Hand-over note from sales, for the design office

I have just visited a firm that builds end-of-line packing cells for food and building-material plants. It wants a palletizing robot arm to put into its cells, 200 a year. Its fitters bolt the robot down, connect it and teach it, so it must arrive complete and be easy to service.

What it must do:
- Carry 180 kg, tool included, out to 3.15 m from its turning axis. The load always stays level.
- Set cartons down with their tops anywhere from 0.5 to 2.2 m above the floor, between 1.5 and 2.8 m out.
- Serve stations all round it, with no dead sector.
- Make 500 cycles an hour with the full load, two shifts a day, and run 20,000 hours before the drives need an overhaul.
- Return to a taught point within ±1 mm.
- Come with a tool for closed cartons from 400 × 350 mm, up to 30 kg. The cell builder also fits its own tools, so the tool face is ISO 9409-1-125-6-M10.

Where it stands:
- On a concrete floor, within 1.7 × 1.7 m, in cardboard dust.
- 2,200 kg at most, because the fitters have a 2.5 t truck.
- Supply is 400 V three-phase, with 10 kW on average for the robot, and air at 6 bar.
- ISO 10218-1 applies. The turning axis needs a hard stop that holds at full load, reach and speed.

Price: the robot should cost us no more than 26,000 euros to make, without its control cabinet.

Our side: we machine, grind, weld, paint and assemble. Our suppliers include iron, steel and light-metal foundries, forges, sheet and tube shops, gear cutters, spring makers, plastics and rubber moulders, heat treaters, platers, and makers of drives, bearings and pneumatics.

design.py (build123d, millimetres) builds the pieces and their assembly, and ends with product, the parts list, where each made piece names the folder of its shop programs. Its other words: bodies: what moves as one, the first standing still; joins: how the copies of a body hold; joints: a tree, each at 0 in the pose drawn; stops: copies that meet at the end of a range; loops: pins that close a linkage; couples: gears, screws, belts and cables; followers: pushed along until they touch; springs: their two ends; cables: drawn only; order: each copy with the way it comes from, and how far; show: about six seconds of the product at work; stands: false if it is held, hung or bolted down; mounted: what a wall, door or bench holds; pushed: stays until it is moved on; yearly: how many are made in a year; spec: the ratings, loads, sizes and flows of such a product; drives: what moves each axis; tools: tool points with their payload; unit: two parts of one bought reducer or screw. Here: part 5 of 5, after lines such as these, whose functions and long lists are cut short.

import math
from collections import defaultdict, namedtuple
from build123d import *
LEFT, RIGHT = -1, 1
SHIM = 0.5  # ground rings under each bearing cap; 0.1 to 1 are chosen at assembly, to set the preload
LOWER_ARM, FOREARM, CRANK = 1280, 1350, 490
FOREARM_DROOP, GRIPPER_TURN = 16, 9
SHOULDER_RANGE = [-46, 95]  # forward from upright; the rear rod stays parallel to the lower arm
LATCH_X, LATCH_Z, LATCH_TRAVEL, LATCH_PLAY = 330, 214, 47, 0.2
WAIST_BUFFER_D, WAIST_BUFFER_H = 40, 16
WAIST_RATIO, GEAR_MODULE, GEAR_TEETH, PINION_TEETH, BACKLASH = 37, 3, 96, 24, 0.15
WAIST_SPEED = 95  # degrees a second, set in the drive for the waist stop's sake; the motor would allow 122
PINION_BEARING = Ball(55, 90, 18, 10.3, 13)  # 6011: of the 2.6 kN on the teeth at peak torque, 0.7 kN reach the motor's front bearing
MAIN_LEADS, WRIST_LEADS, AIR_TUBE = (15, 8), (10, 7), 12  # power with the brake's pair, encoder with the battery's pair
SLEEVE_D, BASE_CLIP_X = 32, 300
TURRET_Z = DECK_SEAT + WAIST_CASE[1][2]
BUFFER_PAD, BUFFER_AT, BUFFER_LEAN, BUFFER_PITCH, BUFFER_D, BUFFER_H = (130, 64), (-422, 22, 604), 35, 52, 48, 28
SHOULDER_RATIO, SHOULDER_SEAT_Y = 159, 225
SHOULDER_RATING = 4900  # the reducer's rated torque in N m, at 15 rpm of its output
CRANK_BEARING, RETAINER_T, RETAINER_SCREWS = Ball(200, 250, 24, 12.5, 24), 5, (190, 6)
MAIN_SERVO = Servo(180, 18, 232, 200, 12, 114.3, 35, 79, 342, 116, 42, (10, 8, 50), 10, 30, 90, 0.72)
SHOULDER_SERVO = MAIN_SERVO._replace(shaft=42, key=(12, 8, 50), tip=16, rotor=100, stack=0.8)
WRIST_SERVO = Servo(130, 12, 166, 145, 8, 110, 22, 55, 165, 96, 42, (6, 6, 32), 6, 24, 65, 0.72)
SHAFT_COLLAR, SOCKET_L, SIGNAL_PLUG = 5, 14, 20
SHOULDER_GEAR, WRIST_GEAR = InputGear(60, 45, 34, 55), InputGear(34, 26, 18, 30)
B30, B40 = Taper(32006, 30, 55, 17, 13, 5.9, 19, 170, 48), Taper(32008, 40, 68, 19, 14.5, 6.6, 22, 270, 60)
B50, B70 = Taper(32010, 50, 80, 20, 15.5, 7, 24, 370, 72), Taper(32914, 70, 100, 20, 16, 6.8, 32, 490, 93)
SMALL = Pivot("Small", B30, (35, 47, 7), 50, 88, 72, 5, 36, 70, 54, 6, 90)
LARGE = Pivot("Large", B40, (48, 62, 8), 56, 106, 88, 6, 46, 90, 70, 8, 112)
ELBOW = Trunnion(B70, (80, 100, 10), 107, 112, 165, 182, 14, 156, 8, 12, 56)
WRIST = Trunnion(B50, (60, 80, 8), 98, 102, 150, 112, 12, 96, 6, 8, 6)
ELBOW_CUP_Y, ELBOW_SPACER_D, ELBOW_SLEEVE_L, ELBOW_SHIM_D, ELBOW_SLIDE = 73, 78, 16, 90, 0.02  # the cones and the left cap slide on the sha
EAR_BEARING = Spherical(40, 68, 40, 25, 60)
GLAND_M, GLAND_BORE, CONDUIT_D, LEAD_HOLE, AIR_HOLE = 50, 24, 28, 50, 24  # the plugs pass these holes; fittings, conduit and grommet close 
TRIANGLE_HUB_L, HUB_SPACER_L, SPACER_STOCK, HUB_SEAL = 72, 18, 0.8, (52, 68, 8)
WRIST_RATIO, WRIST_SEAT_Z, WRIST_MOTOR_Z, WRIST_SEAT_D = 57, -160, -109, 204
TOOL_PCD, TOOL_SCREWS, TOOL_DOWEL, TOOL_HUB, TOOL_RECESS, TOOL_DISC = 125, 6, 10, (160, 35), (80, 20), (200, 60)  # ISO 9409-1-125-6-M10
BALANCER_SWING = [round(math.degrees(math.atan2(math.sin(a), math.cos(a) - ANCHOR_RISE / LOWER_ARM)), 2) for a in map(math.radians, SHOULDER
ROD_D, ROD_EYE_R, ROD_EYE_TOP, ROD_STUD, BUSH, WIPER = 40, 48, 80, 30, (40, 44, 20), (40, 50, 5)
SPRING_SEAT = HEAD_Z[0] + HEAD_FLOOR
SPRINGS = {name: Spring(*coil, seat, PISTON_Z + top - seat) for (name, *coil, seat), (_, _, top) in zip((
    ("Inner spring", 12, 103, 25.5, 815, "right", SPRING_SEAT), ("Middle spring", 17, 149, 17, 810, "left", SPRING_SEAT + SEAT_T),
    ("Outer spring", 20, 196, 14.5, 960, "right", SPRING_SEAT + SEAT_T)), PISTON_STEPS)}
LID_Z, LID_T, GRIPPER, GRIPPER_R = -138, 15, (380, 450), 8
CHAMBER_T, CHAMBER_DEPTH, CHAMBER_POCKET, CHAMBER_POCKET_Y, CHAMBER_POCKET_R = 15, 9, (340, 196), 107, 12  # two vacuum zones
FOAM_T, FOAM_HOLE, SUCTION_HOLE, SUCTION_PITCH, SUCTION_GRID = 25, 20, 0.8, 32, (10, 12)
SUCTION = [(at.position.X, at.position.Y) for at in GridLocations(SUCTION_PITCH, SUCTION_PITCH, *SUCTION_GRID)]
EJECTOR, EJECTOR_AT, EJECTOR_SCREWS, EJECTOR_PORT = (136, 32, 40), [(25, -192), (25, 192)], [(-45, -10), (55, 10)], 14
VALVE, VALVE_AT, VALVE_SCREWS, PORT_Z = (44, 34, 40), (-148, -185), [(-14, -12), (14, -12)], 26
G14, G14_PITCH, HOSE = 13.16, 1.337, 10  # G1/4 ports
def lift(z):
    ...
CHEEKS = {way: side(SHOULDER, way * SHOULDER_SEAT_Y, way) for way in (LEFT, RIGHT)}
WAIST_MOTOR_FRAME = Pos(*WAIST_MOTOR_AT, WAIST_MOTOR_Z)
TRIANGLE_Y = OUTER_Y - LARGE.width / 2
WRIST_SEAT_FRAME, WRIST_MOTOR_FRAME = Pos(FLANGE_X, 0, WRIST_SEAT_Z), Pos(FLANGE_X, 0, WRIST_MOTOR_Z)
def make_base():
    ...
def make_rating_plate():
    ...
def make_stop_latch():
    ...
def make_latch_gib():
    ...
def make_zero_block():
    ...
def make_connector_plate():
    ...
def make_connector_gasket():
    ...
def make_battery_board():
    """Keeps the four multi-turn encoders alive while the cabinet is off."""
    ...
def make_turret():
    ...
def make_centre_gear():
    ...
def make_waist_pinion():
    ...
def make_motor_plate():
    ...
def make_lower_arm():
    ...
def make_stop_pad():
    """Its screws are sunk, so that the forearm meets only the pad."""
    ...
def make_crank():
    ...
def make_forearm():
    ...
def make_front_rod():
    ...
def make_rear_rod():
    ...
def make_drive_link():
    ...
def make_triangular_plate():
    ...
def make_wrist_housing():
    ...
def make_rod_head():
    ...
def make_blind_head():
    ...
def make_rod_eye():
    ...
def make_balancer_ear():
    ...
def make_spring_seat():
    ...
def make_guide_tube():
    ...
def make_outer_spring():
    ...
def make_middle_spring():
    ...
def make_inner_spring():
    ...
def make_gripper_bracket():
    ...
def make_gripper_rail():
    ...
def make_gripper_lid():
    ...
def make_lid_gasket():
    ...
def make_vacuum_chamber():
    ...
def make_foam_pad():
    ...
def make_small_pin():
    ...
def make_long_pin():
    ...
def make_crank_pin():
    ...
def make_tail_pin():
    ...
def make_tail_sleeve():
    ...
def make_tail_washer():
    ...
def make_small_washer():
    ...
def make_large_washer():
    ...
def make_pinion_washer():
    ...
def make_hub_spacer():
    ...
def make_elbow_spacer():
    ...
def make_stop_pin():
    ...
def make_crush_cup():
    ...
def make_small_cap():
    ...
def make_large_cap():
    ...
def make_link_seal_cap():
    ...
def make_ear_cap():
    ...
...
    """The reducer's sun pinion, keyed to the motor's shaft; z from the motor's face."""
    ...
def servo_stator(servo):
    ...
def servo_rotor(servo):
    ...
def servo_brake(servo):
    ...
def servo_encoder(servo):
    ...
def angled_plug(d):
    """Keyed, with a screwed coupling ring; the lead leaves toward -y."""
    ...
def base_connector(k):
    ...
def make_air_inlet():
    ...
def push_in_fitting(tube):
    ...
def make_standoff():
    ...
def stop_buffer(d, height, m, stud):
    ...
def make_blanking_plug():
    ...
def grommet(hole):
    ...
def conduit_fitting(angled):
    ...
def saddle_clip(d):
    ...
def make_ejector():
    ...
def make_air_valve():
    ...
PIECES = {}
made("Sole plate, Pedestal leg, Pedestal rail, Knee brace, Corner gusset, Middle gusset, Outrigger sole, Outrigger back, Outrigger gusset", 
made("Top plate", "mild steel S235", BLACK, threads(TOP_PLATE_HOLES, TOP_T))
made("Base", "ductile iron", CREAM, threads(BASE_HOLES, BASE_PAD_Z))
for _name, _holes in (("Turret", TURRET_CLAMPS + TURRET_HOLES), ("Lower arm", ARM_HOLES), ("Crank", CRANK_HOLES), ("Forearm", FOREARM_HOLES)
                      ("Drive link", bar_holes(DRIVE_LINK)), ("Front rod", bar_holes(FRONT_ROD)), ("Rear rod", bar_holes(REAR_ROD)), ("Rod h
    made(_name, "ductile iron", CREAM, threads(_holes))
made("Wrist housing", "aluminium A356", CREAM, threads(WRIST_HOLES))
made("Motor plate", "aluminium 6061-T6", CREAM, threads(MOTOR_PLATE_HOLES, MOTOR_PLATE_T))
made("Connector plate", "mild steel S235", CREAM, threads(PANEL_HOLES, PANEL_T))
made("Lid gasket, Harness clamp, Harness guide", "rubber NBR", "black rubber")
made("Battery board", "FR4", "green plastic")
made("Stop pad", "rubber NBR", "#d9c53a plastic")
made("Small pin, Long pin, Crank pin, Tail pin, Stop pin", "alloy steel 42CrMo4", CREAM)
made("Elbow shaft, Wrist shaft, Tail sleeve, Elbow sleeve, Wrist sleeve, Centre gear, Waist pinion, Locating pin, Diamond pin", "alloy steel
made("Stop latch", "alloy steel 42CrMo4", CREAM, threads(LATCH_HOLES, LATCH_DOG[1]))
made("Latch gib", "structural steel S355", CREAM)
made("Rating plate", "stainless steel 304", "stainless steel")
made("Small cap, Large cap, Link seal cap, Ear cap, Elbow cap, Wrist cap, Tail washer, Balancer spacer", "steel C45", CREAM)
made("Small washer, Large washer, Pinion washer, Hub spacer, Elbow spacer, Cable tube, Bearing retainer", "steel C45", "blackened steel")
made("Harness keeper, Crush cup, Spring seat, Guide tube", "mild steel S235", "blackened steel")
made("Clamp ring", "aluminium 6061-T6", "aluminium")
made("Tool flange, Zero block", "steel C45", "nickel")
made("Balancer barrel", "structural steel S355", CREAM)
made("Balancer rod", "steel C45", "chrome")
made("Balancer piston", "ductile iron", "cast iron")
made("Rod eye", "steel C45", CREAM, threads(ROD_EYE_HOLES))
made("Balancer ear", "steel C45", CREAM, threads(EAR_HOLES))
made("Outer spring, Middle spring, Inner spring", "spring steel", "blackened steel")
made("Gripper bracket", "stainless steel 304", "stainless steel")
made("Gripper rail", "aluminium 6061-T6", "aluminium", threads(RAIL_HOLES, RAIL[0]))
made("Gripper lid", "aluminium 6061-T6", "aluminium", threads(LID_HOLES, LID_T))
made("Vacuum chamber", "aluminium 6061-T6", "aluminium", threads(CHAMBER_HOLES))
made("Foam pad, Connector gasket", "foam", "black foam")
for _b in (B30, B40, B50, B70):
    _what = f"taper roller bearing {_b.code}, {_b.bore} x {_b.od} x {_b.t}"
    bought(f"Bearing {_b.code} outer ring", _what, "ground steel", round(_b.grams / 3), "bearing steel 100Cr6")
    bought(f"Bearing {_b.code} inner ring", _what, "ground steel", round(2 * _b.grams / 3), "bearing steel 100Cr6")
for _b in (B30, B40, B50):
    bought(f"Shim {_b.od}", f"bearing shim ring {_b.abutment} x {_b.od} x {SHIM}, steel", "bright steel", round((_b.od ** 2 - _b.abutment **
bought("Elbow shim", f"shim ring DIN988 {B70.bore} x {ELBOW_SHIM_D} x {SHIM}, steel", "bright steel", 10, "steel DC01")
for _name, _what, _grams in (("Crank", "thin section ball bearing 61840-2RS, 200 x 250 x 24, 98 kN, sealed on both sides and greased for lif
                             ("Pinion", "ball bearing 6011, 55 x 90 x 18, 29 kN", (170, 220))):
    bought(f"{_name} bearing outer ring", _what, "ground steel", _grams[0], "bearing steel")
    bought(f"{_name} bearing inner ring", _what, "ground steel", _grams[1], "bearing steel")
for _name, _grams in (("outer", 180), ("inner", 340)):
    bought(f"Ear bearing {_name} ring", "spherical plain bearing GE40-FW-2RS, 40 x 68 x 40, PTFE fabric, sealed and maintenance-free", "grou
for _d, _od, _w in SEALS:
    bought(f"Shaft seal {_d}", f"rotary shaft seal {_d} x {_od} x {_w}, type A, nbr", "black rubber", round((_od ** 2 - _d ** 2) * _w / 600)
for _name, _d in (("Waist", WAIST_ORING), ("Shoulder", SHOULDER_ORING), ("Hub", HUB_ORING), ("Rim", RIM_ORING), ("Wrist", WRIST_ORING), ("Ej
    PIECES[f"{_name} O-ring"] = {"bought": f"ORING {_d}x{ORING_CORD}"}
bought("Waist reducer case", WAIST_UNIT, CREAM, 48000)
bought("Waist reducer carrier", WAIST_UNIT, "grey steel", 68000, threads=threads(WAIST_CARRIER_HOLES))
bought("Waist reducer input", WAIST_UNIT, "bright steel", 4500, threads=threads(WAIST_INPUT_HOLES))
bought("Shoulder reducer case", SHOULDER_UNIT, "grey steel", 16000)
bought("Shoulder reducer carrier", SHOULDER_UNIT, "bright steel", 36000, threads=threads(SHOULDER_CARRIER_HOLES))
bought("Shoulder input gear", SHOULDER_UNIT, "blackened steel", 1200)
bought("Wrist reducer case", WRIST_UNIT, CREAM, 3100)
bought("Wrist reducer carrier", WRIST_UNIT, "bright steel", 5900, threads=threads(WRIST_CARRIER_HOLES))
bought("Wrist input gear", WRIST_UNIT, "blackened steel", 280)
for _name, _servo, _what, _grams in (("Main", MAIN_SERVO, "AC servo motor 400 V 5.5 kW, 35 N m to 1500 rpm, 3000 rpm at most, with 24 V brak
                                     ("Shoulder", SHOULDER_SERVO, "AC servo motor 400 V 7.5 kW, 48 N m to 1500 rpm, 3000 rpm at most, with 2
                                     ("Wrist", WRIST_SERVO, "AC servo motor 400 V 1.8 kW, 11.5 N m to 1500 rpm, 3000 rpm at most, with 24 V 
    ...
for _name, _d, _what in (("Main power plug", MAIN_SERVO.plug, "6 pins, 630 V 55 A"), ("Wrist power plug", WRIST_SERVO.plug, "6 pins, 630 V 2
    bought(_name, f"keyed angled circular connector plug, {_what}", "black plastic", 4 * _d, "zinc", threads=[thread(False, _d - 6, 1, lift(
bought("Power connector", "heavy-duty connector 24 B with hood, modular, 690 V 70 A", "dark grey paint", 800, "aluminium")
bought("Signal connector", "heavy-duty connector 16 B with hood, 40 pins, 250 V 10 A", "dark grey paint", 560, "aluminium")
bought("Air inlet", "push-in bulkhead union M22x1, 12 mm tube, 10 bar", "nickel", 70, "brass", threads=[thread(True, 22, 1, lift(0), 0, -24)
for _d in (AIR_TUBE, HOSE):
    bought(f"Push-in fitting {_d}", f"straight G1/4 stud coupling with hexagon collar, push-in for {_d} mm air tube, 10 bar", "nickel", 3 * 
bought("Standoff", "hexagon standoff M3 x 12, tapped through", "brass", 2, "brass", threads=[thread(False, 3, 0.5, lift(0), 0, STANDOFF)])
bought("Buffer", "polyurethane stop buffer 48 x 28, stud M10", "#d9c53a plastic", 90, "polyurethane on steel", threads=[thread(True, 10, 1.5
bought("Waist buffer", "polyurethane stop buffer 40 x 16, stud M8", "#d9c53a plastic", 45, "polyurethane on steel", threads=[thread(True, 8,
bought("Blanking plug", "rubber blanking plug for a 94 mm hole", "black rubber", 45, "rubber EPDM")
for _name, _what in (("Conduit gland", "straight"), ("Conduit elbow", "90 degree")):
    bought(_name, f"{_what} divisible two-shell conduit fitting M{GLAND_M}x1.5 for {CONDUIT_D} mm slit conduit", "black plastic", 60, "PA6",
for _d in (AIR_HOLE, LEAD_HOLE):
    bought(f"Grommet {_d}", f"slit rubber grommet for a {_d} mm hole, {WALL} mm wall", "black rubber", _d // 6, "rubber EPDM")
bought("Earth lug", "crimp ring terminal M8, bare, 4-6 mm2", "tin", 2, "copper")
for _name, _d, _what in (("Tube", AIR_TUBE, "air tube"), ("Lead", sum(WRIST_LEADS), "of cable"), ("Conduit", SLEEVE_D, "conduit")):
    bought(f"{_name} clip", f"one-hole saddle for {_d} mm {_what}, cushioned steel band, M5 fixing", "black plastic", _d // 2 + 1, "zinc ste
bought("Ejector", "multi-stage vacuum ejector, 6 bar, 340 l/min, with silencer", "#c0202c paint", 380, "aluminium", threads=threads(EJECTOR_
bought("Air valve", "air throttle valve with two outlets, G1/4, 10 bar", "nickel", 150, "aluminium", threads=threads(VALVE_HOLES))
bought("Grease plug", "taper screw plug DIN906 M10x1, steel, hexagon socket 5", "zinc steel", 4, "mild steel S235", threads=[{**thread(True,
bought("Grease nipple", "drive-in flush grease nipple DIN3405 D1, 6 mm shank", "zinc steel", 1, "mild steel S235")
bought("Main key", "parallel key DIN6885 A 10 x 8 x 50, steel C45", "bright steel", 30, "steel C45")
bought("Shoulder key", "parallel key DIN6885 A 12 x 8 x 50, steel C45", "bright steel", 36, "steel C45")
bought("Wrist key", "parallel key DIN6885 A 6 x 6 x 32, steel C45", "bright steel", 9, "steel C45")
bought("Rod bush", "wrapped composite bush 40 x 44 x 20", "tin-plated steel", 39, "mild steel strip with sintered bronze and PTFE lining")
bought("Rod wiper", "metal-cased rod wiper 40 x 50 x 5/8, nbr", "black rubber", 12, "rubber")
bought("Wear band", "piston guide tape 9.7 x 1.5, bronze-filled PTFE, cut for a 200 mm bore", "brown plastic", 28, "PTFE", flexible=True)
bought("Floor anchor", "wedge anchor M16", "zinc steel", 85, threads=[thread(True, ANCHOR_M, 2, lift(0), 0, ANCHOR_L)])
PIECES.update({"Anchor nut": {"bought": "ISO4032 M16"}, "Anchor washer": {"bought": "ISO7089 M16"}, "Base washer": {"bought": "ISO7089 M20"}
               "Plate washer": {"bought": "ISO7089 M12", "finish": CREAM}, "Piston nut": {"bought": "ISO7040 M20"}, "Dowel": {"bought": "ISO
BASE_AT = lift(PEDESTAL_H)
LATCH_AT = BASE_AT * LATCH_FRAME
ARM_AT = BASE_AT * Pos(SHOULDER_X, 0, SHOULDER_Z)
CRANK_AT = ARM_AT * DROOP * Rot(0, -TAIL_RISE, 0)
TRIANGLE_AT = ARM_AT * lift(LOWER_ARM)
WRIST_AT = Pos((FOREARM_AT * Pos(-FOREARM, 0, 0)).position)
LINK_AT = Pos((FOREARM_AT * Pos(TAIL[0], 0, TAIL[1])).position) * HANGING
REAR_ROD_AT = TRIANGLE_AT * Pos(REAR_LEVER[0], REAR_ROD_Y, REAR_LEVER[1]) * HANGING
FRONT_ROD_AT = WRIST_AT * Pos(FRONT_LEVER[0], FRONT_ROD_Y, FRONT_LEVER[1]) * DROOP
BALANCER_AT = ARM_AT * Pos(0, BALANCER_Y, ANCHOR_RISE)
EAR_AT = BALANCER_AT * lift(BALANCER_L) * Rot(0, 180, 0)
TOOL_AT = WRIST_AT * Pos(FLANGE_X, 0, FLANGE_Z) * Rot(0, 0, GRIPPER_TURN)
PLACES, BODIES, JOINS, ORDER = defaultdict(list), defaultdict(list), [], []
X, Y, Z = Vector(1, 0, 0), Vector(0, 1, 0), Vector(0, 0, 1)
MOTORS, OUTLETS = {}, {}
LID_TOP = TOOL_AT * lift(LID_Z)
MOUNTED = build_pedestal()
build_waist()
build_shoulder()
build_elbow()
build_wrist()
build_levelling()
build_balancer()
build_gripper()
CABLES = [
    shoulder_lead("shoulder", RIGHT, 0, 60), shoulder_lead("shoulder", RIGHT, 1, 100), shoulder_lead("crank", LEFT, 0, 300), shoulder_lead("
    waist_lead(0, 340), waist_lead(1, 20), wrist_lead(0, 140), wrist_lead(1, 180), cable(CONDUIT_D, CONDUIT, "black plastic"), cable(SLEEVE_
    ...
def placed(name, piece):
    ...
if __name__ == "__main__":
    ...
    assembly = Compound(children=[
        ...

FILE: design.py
        *placed("Centre gear", make_centre_gear()),  # Centre gear
        *placed("Screw M8x40", cap_screw(8, 40)),  # Screw M8x40
        *placed("Waist O-ring", o_ring(WAIST_ORING)),  # Waist O-ring
        *placed("Turret", make_turret()),  # Turret
        *placed("Stop pin", make_stop_pin()),  # Stop pin
        *placed("Outlet O-ring", o_ring(OUTLET_ORING)),  # Outlet O-ring
        *placed("Screw M12x30", cap_screw(12, 30)),  # Screw M12x30
        *placed("Base", make_base()),  # Base
        *placed("Screw M16x55", cap_screw(16, 55)),  # Screw M16x55
        *placed("Cable tube", make_cable_tube()),  # Cable tube
        *placed("Screw M6x20", cap_screw(6, 20)),  # Screw M6x20
        *placed("Harness guide", make_harness_guide()),  # Harness guide
        *placed("Clamp ring", make_clamp_ring()),  # Clamp ring
        *placed("Harness clamp", make_harness_clamp()),  # Harness clamp
        *placed("Harness keeper", make_harness_keeper()),  # Harness keeper
        *placed("Base washer", rings([(37, 0, 3)], 21)),  # Base washer
        *placed("Screw M20x70", cap_screw(20, 70)),  # Screw M20x70
        *placed("Grease plug", make_grease_plug()),  # Grease plug
        *placed("Stop latch", make_stop_latch()),  # Stop latch
        *placed("Waist buffer", stop_buffer(WAIST_BUFFER_D, WAIST_BUFFER_H, 8, 12)),  # Waist buffer
        *placed("Latch gib", make_latch_gib()),  # Latch gib
        *placed("Countersunk screw M12x40", countersunk_screw(12, 40)),  # Countersunk screw M12x40
        *placed("Crush cup", make_crush_cup()),  # Crush cup
        *placed("Screw M8x120", cap_screw(8, 120)),  # Screw M8x120
        *placed("Rating plate", make_rating_plate()),  # Rating plate
        *placed("Main servo stator", servo_stator(MAIN_SERVO)),  # Main servo stator
        *placed("Main servo rotor", servo_rotor(MAIN_SERVO)),  # Main servo rotor
        *placed("Main servo brake", servo_brake(MAIN_SERVO)),  # Main servo brake
        *placed("Main servo encoder", servo_encoder(MAIN_SERVO)),  # Main servo encoder
        *placed("Main key", parallel_key(MAIN_SERVO)),  # Main key
        *placed("Waist pinion", make_waist_pinion()),  # Waist pinion
        *placed("Pinion bearing outer ring", ball_ring(PINION_BEARING, outer=True)),  # Pinion bearing outer ring
        *placed("Pinion bearing inner ring", ball_ring(PINION_BEARING, outer=False)),  # Pinion bearing inner ring
        *placed("Pinion washer", make_pinion_washer()),  # Pinion washer
        *placed("Small washer", make_small_washer()),  # Small washer
        *placed("Countersunk screw M10x25", countersunk_screw(10, 25)),  # Countersunk screw M10x25
        *placed("Screw M12x35", cap_screw(12, 35)),  # Screw M12x35
        *placed("Main power plug", angled_plug(MAIN_SERVO.plug)),  # Main power plug
        *placed("Encoder plug", angled_plug(SIGNAL_PLUG)),  # Encoder plug
        *placed("Connector gasket", make_connector_gasket()),  # Connector gasket
        *placed("Connector plate", make_connector_plate()),  # Connector plate
        *placed("Power connector", base_connector(0)),  # Power connector
        *placed("Screw M4x10", cap_screw(4, 10)),  # Screw M4x10
        *placed("Signal connector", base_connector(1)),  # Signal connector
        *placed("Air inlet", make_air_inlet()),  # Air inlet
        *placed("Standoff", make_standoff()),  # Standoff
        *placed("Screw M3x10", cap_screw(3, 10)),  # Screw M3x10
        *placed("Battery board", make_battery_board()),  # Battery board
        *placed("Screw M3x6", cap_screw(3, 6)),  # Screw M3x6
        *placed("Earth lug", make_earth_lug()),  # Earth lug
        *placed("Screw M8x12", cap_screw(8, 12)),  # Screw M8x12
        *placed("Long pin", make_long_pin()),  # Long pin
        *placed("Screw M6x25", cap_screw(6, 25)),  # Screw M6x25
        *placed("Lower arm", make_lower_arm()),  # Lower arm
        *placed("Crank", make_crank()),  # Crank
        *placed("Crank bearing outer ring", ball_ring(CRANK_BEARING, outer=True, sealed=True)),  # Crank bearing outer ring
        *placed("Crank bearing inner ring", ball_ring(CRANK_BEARING, outer=False)),  # Crank bearing inner ring
        *placed("Bearing retainer", make_bearing_retainer()),  # Bearing retainer
        *placed("Countersunk screw M4x12", countersunk_screw(4, 12)),  # Countersunk screw M4x12
        *placed("Shoulder reducer case", make_shoulder_reducer_case()),  # Shoulder reducer case
        *placed("Shoulder reducer carrier", make_shoulder_reducer_carrier()),  # Shoulder reducer carrier
        *placed("Hub O-ring", o_ring(HUB_ORING)),  # Hub O-ring
        *placed("Rim O-ring", o_ring(RIM_ORING)),  # Rim O-ring
        *placed("Shoulder O-ring", o_ring(SHOULDER_ORING)),  # Shoulder O-ring
        *placed("Motor plate", make_motor_plate()),  # Motor plate
        *placed("Plate washer", rings([(24, 0, 2.5)], 13)),  # Plate washer
        *placed("Screw M12x65", cap_screw(12, 65)),  # Screw M12x65
        *placed("Shoulder servo stator", servo_stator(SHOULDER_SERVO)),  # Shoulder servo stator
        *placed("Shoulder servo rotor", servo_rotor(SHOULDER_SERVO)),  # Shoulder servo rotor
        *placed("Shoulder servo brake", servo_brake(SHOULDER_SERVO)),  # Shoulder servo brake
        *placed("Shoulder servo encoder", servo_encoder(SHOULDER_SERVO)),  # Shoulder servo encoder
        *placed("Shoulder key", parallel_key(SHOULDER_SERVO)),  # Shoulder key
        *placed("Shoulder input gear", input_gear(SHOULDER_SERVO, SHOULDER_GEAR)),  # Shoulder input gear
        *placed("Screw M12x110", cap_screw(12, 110)),  # Screw M12x110
        *placed("Buffer", stop_buffer(BUFFER_D, BUFFER_H, 10, 16)),  # Buffer
        *placed("Zero block", make_zero_block()),  # Zero block
        *placed("Screw M4x16", cap_screw(4, 16)),  # Screw M4x16
        *placed("Conduit clip", saddle_clip(SLEEVE_D)),  # Conduit clip
        *placed("Stop pad", make_stop_pad()),  # Stop pad
        *placed("Countersunk screw M8x25", countersunk_screw(8, 25)),  # Countersunk screw M8x25
        *placed("Blanking plug", make_blanking_plug()),  # Blanking plug
        *placed("Forearm", make_forearm()),  # Forearm
        *placed("Elbow shaft", make_elbow_shaft()),  # Elbow shaft
        *placed("Set screw M12x16", set_screw(12, 16)),  # Set screw M12x16
        *placed("Elbow sleeve", make_elbow_sleeve()),  # Elbow sleeve
        *placed("Elbow spacer", make_elbow_spacer()),  # Elbow spacer
        *placed("Elbow shim", rings([(ELBOW_SHIM_D, 0, SHIM)], B70.bore + 0.1)),  # Elbow shim
        *placed("Shaft seal 80", shaft_seal(ELBOW.seal)),  # Shaft seal 80
        *placed("Bearing 32914 outer ring", taper_cup(B70)),  # Bearing 32914 outer ring
        *placed("Bearing 32914 inner ring", taper_cone(B70)),  # Bearing 32914 inner ring
        *placed("Elbow cap", make_elbow_cap()),  # Elbow cap
        *placed("Screw M8x30", cap_screw(8, 30)),  # Screw M8x30
        *placed("Grease nipple", make_grease_nipple()),  # Grease nipple
        *placed("Drive link", make_drive_link()),  # Drive link
        *placed("Shaft seal 48", shaft_seal(LARGE.seal)),  # Shaft seal 48
        *placed("Bearing 32008 outer ring", taper_cup(B40)),  # Bearing 32008 outer ring
        *placed("Bearing 32008 inner ring", taper_cone(B40)),  # Bearing 32008 inner ring
        *placed("Shim 68", shim_ring(B40)),  # Shim 68
        *placed("Link seal cap", make_link_seal_cap()),  # Link seal cap
        *placed("Countersunk screw M6x20", countersunk_screw(6, 20)),  # Countersunk screw M6x20
        *placed("Tail pin", make_tail_pin()),  # Tail pin
        *placed("Screw M8x25", cap_screw(8, 25)),  # Screw M8x25
        *placed("Tail sleeve", make_tail_sleeve()),  # Tail sleeve
        *placed("Tail washer", make_tail_washer()),  # Tail washer
        *placed("Crank pin", make_crank_pin()),  # Crank pin
        *placed("Large washer", make_large_washer()),  # Large washer
        *placed("Large cap", make_large_cap()),  # Large cap
        *placed("Grommet 24", grommet(AIR_HOLE)),  # Grommet 24
        *placed("Grommet 50", grommet(LEAD_HOLE)),  # Grommet 50
        *placed("Conduit gland", conduit_fitting(angled=False)),  # Conduit gland
        *placed("Conduit elbow", conduit_fitting(angled=True)),  # Conduit elbow
        *placed("Wrist reducer case", make_wrist_reducer_case()),  # Wrist reducer case
        *placed("Wrist reducer carrier", make_wrist_reducer_carrier()),  # Wrist reducer carrier
        *placed("Wrist O-ring", o_ring(WRIST_ORING)),  # Wrist O-ring
        *placed("Wrist housing", make_wrist_housing()),  # Wrist housing
        *placed("Wrist servo stator", servo_stator(WRIST_SERVO)),  # Wrist servo stator
        *placed("Wrist servo rotor", servo_rotor(WRIST_SERVO)),  # Wrist servo rotor
        *placed("Wrist servo brake", servo_brake(WRIST_SERVO)),  # Wrist servo brake
        *placed("Wrist servo encoder", servo_encoder(WRIST_SERVO)),  # Wrist servo encoder
        *placed("Wrist key", parallel_key(WRIST_SERVO)),  # Wrist key
        *placed("Wrist input gear", input_gear(WRIST_SERVO, WRIST_GEAR)),  # Wrist input gear
        *placed("Screw M6x30", cap_screw(6, 30)),  # Screw M6x30
        *placed("Wrist power plug", angled_plug(WRIST_SERVO.plug)),  # Wrist power plug
        *placed("Tool flange", make_tool_flange()),  # Tool flange
        *placed("Screw M12x55", cap_screw(12, 55)),  # Screw M12x55
        *placed("Dowel", make_dowel()),  # Dowel
        *placed("Wrist shaft", make_wrist_shaft()),  # Wrist shaft
        *placed("Set screw M12x50", set_screw(12, 50)),  # Set screw M12x50
        *placed("Wrist sleeve", make_wrist_sleeve()),  # Wrist sleeve
        *placed("Shaft seal 60", shaft_seal(WRIST.seal)),  # Shaft seal 60
        *placed("Bearing 32010 outer ring", taper_cup(B50)),  # Bearing 32010 outer ring
        *placed("Bearing 32010 inner ring", taper_cone(B50)),  # Bearing 32010 inner ring
        *placed("Shim 80", shim_ring(B50)),  # Shim 80
        *placed("Wrist cap", make_wrist_cap()),  # Wrist cap
        *placed("Countersunk screw M6x25", countersunk_screw(6, 25)),  # Countersunk screw M6x25
        *placed("Tube clip", saddle_clip(AIR_TUBE)),  # Tube clip
        *placed("Lead clip", saddle_clip(sum(WRIST_LEADS))),  # Lead clip
        *placed("Screw M5x12", cap_screw(5, 12)),  # Screw M5x12
        *placed("Triangular plate", make_triangular_plate()),  # Triangular plate
        *placed("Shaft seal 52", shaft_seal(HUB_SEAL)),  # Shaft seal 52
        *placed("Hub spacer", make_hub_spacer()),  # Hub spacer
        *placed("Rear rod", make_rear_rod()),  # Rear rod
        *placed("Small pin", make_small_pin()),  # Small pin
        *placed("Shaft seal 35", shaft_seal(SMALL.seal)),  # Shaft seal 35
        *placed("Bearing 32006 outer ring", taper_cup(B30)),  # Bearing 32006 outer ring
        *placed("Bearing 32006 inner ring", taper_cone(B30)),  # Bearing 32006 inner ring
        *placed("Shim 55", shim_ring(B30)),  # Shim 55
        *placed("Small cap", make_small_cap()),  # Small cap
        *placed("Countersunk screw M5x20", countersunk_screw(5, 20)),  # Countersunk screw M5x20
        *placed("Front rod", make_front_rod()),  # Front rod
        *placed("Balancer spacer", make_balancer_spacer()),  # Balancer spacer
        *placed("Rod head", make_rod_head()),  # Rod head
        *placed("Rod bush", rings([(BUSH[1], 0, BUSH[2])], BUSH[0])),  # Rod bush
        *placed("Rod wiper", make_rod_wiper()),  # Rod wiper
        *placed("Balancer rod", make_balancer_rod()),  # Balancer rod
        *placed("Rod eye", make_rod_eye()),  # Rod eye
        *placed("Set screw M8x12", set_screw(8, 12)),  # Set screw M8x12
        *placed("Spring seat", make_spring_seat()),  # Spring seat
        *placed("Guide tube", make_guide_tube()),  # Guide tube
        *placed("Inner spring", make_inner_spring()),  # Inner spring
        *placed("Middle spring", make_middle_spring()),  # Middle spring
        *placed("Outer spring", make_outer_spring()),  # Outer spring
        *placed("Balancer piston", make_balancer_piston()),  # Balancer piston
        *placed("Piston nut", make_piston_nut()),  # Piston nut
        *placed("Wear band", make_wear_band()),  # Wear band
        *placed("Balancer barrel", make_balancer_barrel()),  # Balancer barrel
        *placed("Blind head", make_blind_head()),  # Blind head
        *placed("Balancer ear", make_balancer_ear()),  # Balancer ear
        *placed("Screw M10x45", cap_screw(10, 45)),  # Screw M10x45
        *placed("Ear bearing outer ring", spherical_ring(EAR_BEARING, outer=True)),  # Ear bearing outer ring
        *placed("Ear bearing inner ring", spherical_ring(EAR_BEARING, outer=False)),  # Ear bearing inner ring
        *placed("Ear cap", make_ear_cap()),  # Ear cap
        *placed("Gripper bracket", make_gripper_bracket()),  # Gripper bracket
        *placed("Screw M10x20", cap_screw(10, 20)),  # Screw M10x20
        *placed("Vacuum chamber", make_vacuum_chamber()),  # Vacuum chamber
        *placed("Lid gasket", make_lid_gasket()),  # Lid gasket
        *placed("Gripper lid", make_gripper_lid()),  # Gripper lid
        *placed("Countersunk screw M5x25", countersunk_screw(5, 25)),  # Countersunk screw M5x25
        *placed("Foam pad", make_foam_pad()),  # Foam pad
        *placed("Gripper rail", make_gripper_rail()),  # Gripper rail
        *placed("Screw M6x40", cap_screw(6, 40)),  # Screw M6x40
        *placed("Air valve", make_air_valve()),  # Air valve
        *placed("Ejector O-ring", o_ring(EJECTOR_ORING)),  # Ejector O-ring
        *placed("Ejector", make_ejector()),  # Ejector
        *placed("Screw M4x45", cap_screw(4, 45)),  # Screw M4x45
        *placed("Push-in fitting 12", push_in_fitting(AIR_TUBE)),  # Push-in fitting 12
        *placed("Push-in fitting 10", push_in_fitting(HOSE)),  # Push-in fitting 10
        *placed("Screw M8x20", cap_screw(8, 20)),  # Screw M8x20
    ])


def hinge(name, on, moves, at, axis, **more):
    return {"name": name, "type": "hinge", "on": on, "moves": moves, "at": list(at.position), "axis": list(axis), **more}


def pinned(a, b, at):
    return {"between": [a, b], "at": list(at.position), "axis": list(Y)}


def drive(axis, rated, peak, ratio, reducer=math.inf):
    """Through a reducer of 80% efficiency, and within its rating. The motor gives its rated and peak torque up to 1500 rpm; the speed is its top one, 3000 rpm."""
    return {"joint": axis, "by": MOTORS[axis], "rated": round(min(0.8 * rated * ratio, reducer)), "peak": round(0.8 * peak * ratio), "speed": round(18000 / ratio), "brake": True}


product = {
    "name": "Four-axis palletizing robot, 180 kg",
    "yearly": 200,
    "pieces": PIECES,
    "bodies": dict(BODIES),
    "joins": JOINS,

    "joints": [
        hinge("waist", "frame", "turret", BASE_AT * lift(TURRET_Z), Z, range=[-180, 180]),
        hinge("shoulder", "turret", "lower arm", ARM_AT, -Y, range=SHOULDER_RANGE),
        # the forearm goes from 15 degrees above level to 110 below; the controller keeps 35 to 160 degrees between the arms, which gives 3,150 of reach.
        hinge("crank", "turret", "crank", ARM_AT, -Y, range=[-15 - FOREARM_DROOP, 110 - FOREARM_DROOP], after={"shoulder": 55}),
        hinge("elbow", "lower arm", "forearm", TRIANGLE_AT, -Y),
        hinge("wrist pivot", "forearm", "wrist", WRIST_AT, -Y),
        hinge("flange", "wrist", "flange", TOOL_AT, Z, range=[-360, 360]),
        hinge("crank pin", "crank", "drive link", CRANK_AT * Pos(CRANK, 0), -Y),
        hinge("triangle pivot", "lower arm", "triangle", TRIANGLE_AT * Pos(0, TRIANGLE_Y), -Y),
        hinge("rear rod pin", "turret", "rear rod", REAR_ROD_AT * Pos(LOWER_ARM, 0), -Y, range=SHOULDER_RANGE),
        hinge("front rod pin", "triangle", "front rod", FRONT_ROD_AT * Pos(FOREARM, 0), -Y),
        hinge("balancer pin", "turret", "balancer rod", BALANCER_AT, -Y, range=BALANCER_SWING),
        {"name": "balancer stroke", "type": "slide", "on": "balancer rod", "moves": "balancer barrel", "at": list((BALANCER_AT * lift(SPRING_SEAT)).position), "axis": list(Z), "range": [0, 303]},
        {"name": "stop latch", "type": "slide", "on": "frame", "moves": "stop latch", "at": list(LATCH_AT.position), "axis": list(Y), "range": [-LATCH_TRAVEL, LATCH_TRAVEL]},
        hinge("centre gear", "turret", "centre gear", BASE_AT * lift(TURRET_Z), Z),
        hinge("waist rotor", "turret", "waist rotor", BASE_AT * WAIST_MOTOR_FRAME, Z),
        hinge("shoulder rotor", "turret", "shoulder rotor", BASE_AT * CHEEKS[RIGHT], -Y),
        hinge("crank rotor", "turret", "crank rotor", BASE_AT * CHEEKS[LEFT], -Y),
        hinge("flange rotor", "wrist", "flange rotor", WRIST_AT * WRIST_MOTOR_FRAME, Z),
    ],
    "stops": [{"joint": "stop latch", "at": way * LATCH_TRAVEL, "between": [f"Waist buffer-{k}", f"Crush cup-{k}"]} for k, way in ((1, LEFT), (2, RIGHT))],
    "followers": [{"joint": "stop latch", "between": ["Stop latch-1", "Stop pin-1"], "pushed": True}],
    "loops": [pinned("drive link", "forearm", LINK_AT), pinned("rear rod", "triangle", REAR_ROD_AT), pinned("front rod", "wrist", FRONT_ROD_AT),
              {"between": ["balancer barrel", "lower arm"], "type": "ball", "at": list(EAR_AT.position), "axis": list(Y)}],
    "couples": [
        {"follows": "centre gear", "drive": "waist", "ratio": WAIST_RATIO, "between": ["Waist reducer input-1", "Waist reducer carrier-1"], "unit": True},
        {"follows": "waist rotor", "drive": "centre gear", "ratio": -GEAR_TEETH / PINION_TEETH, "between": ["Waist pinion-1", "Centre gear-1"]},
        {"follows": "shoulder rotor", "drive": "shoulder", "ratio": SHOULDER_RATIO, "between": ["Shoulder input gear-1", "Shoulder reducer carrier-1"], "unit": True},
        {"follows": "crank rotor", "drive": "crank", "ratio": SHOULDER_RATIO, "between": ["Shoulder input gear-2", "Shoulder reducer carrier-2"], "unit": True},
        {"follows": "flange rotor", "drive": "flange", "ratio": WRIST_RATIO, "between": ["Wrist input gear-1", "Wrist reducer carrier-1"], "unit": True},
    ],
    # Shoulder and crank lift 180 kg at full reach together, at up to 95 degrees a second with ramps of 0.5 s; top speed is for lighter loads, short reach and the way back.
    # Their drives limit the peak to what the reducers and the crank bear. At rest the brakes hold.
    "drives": [{**drive("waist", 35, 88, WAIST_RATIO * GEAR_TEETH / PINION_TEETH), "speed": WAIST_SPEED}, *(drive(axis, 48, 88, SHOULDER_RATIO, SHOULDER_RATING) for axis in ("shoulder", "crank")),
               drive("flange", 11.5, 29, WRIST_RATIO)],
    "tools": [{"on": "Tool flange-1", "at": list(TOOL_AT.position), "payload_kg": 180}],
    "springs": [{"copy": f"{name}-1", "from": ["balancer barrel", list((BALANCER_AT * lift(spring.seat)).position)], "to": ["balancer rod", list((BALANCER_AT * lift(spring.seat + spring.fitted)).position)]}
                for name, spring in SPRINGS.items()],
    # Supply, all from the cabinet (3 x 400 V, 15 kVA), which holds the four servo drives, the 24 V supply and the safety relay:
    #   motors     400 V from the drives, by the power connector (70 A contacts): waist 21 A rated and 52 A peak, shoulder and crank 26 A rated and 48 A peak,
    #              on 4 x 4 mm2 (15 mm leads); flange 8.4 A rated and 20 A peak on 4 x 1 mm2 (10 mm lead); breakers in the cabinet
    #   earth      a core in each motor's lead, and 6 mm2 from the cabinet to a bare spot on the base
    #   brakes     24 V, 1.1 A each, from each drive's brake output, on a pair of 0.5 mm2 in the motor's lead; they close without current
    #   encoders   5 V, 0.15 A each, and RS-485 to each drive's feedback input, by the signal connector (8 and 7 mm leads)
    #   back-up    3.6 V, 0.1 mA each, from the battery board's two fused cells by its 5 mm lead to the signal connector, then on a pair in each encoder lead
    #   air        6 bar, through a 50 l tank with non-return valve and pressure switch, then switched in the cabinet by a valve that stays as it is without current, by the air inlet and the blue tube to the throttle and the two ejectors;
    #              for its loop at the wrist, this tool's data in the controller hold the flange to half a turn each way
    # The stop buttons on cabinet and pendant open the safety relay: it cuts the drives and the brakes' 24 V. The arm has no fan.
    # So do the pendant's three-position enabling switch, while the arm is taught at 250 mm/s at most, and the controller when the waist passes 100 degrees a second.
    "cables": CABLES,
    "order": ORDER,
    "show": [
        {"move": {"waist": 30, "shoulder": 35, "crank": 38, "flange": -30}, "seconds": 1.2},
        {"move": {"shoulder": 5, "crank": 5}, "seconds": 0.9},
        {"move": {"waist": -70, "shoulder": 20, "crank": -5, "flange": 150}, "seconds": 1.7},
        {"move": {"shoulder": 72, "crank": 30}, "seconds": 1.1},
        {"move": {"shoulder": 20, "crank": 0}, "seconds": 0.9},
        {"move": {"waist": 0, "shoulder": 0, "crank": 0, "flange": 0}, "seconds": 1.2},
    ],
    "stands": False,
    "mounted": MOUNTED,
    "spec": {"grams": 1757000, "volts": 400, "watts": 10000, "mates": [["Tool flange-1", f"PCD {TOOL_PCD}"]],
             "loads": [{"on": "Tool flange-1", "newtons": 1770, "way": [0, 0, -1], "at": list(TOOL_AT.position)}],
             "flows": [{"of": "air", "bar": 0.8, "in": list((LID_TOP * Pos(*hole, -LID_T - CHAMBER_T - 3)).position), "bore": SUCTION_HOLE - 0.2,
                        "out": list((LID_TOP * Pos(x + EJECTOR[0] / 2 - 3, y, PORT_Z)).position)} for hole, (x, y) in zip((SUCTION[0], SUCTION[-1]), EJECTOR_AT)]},
}
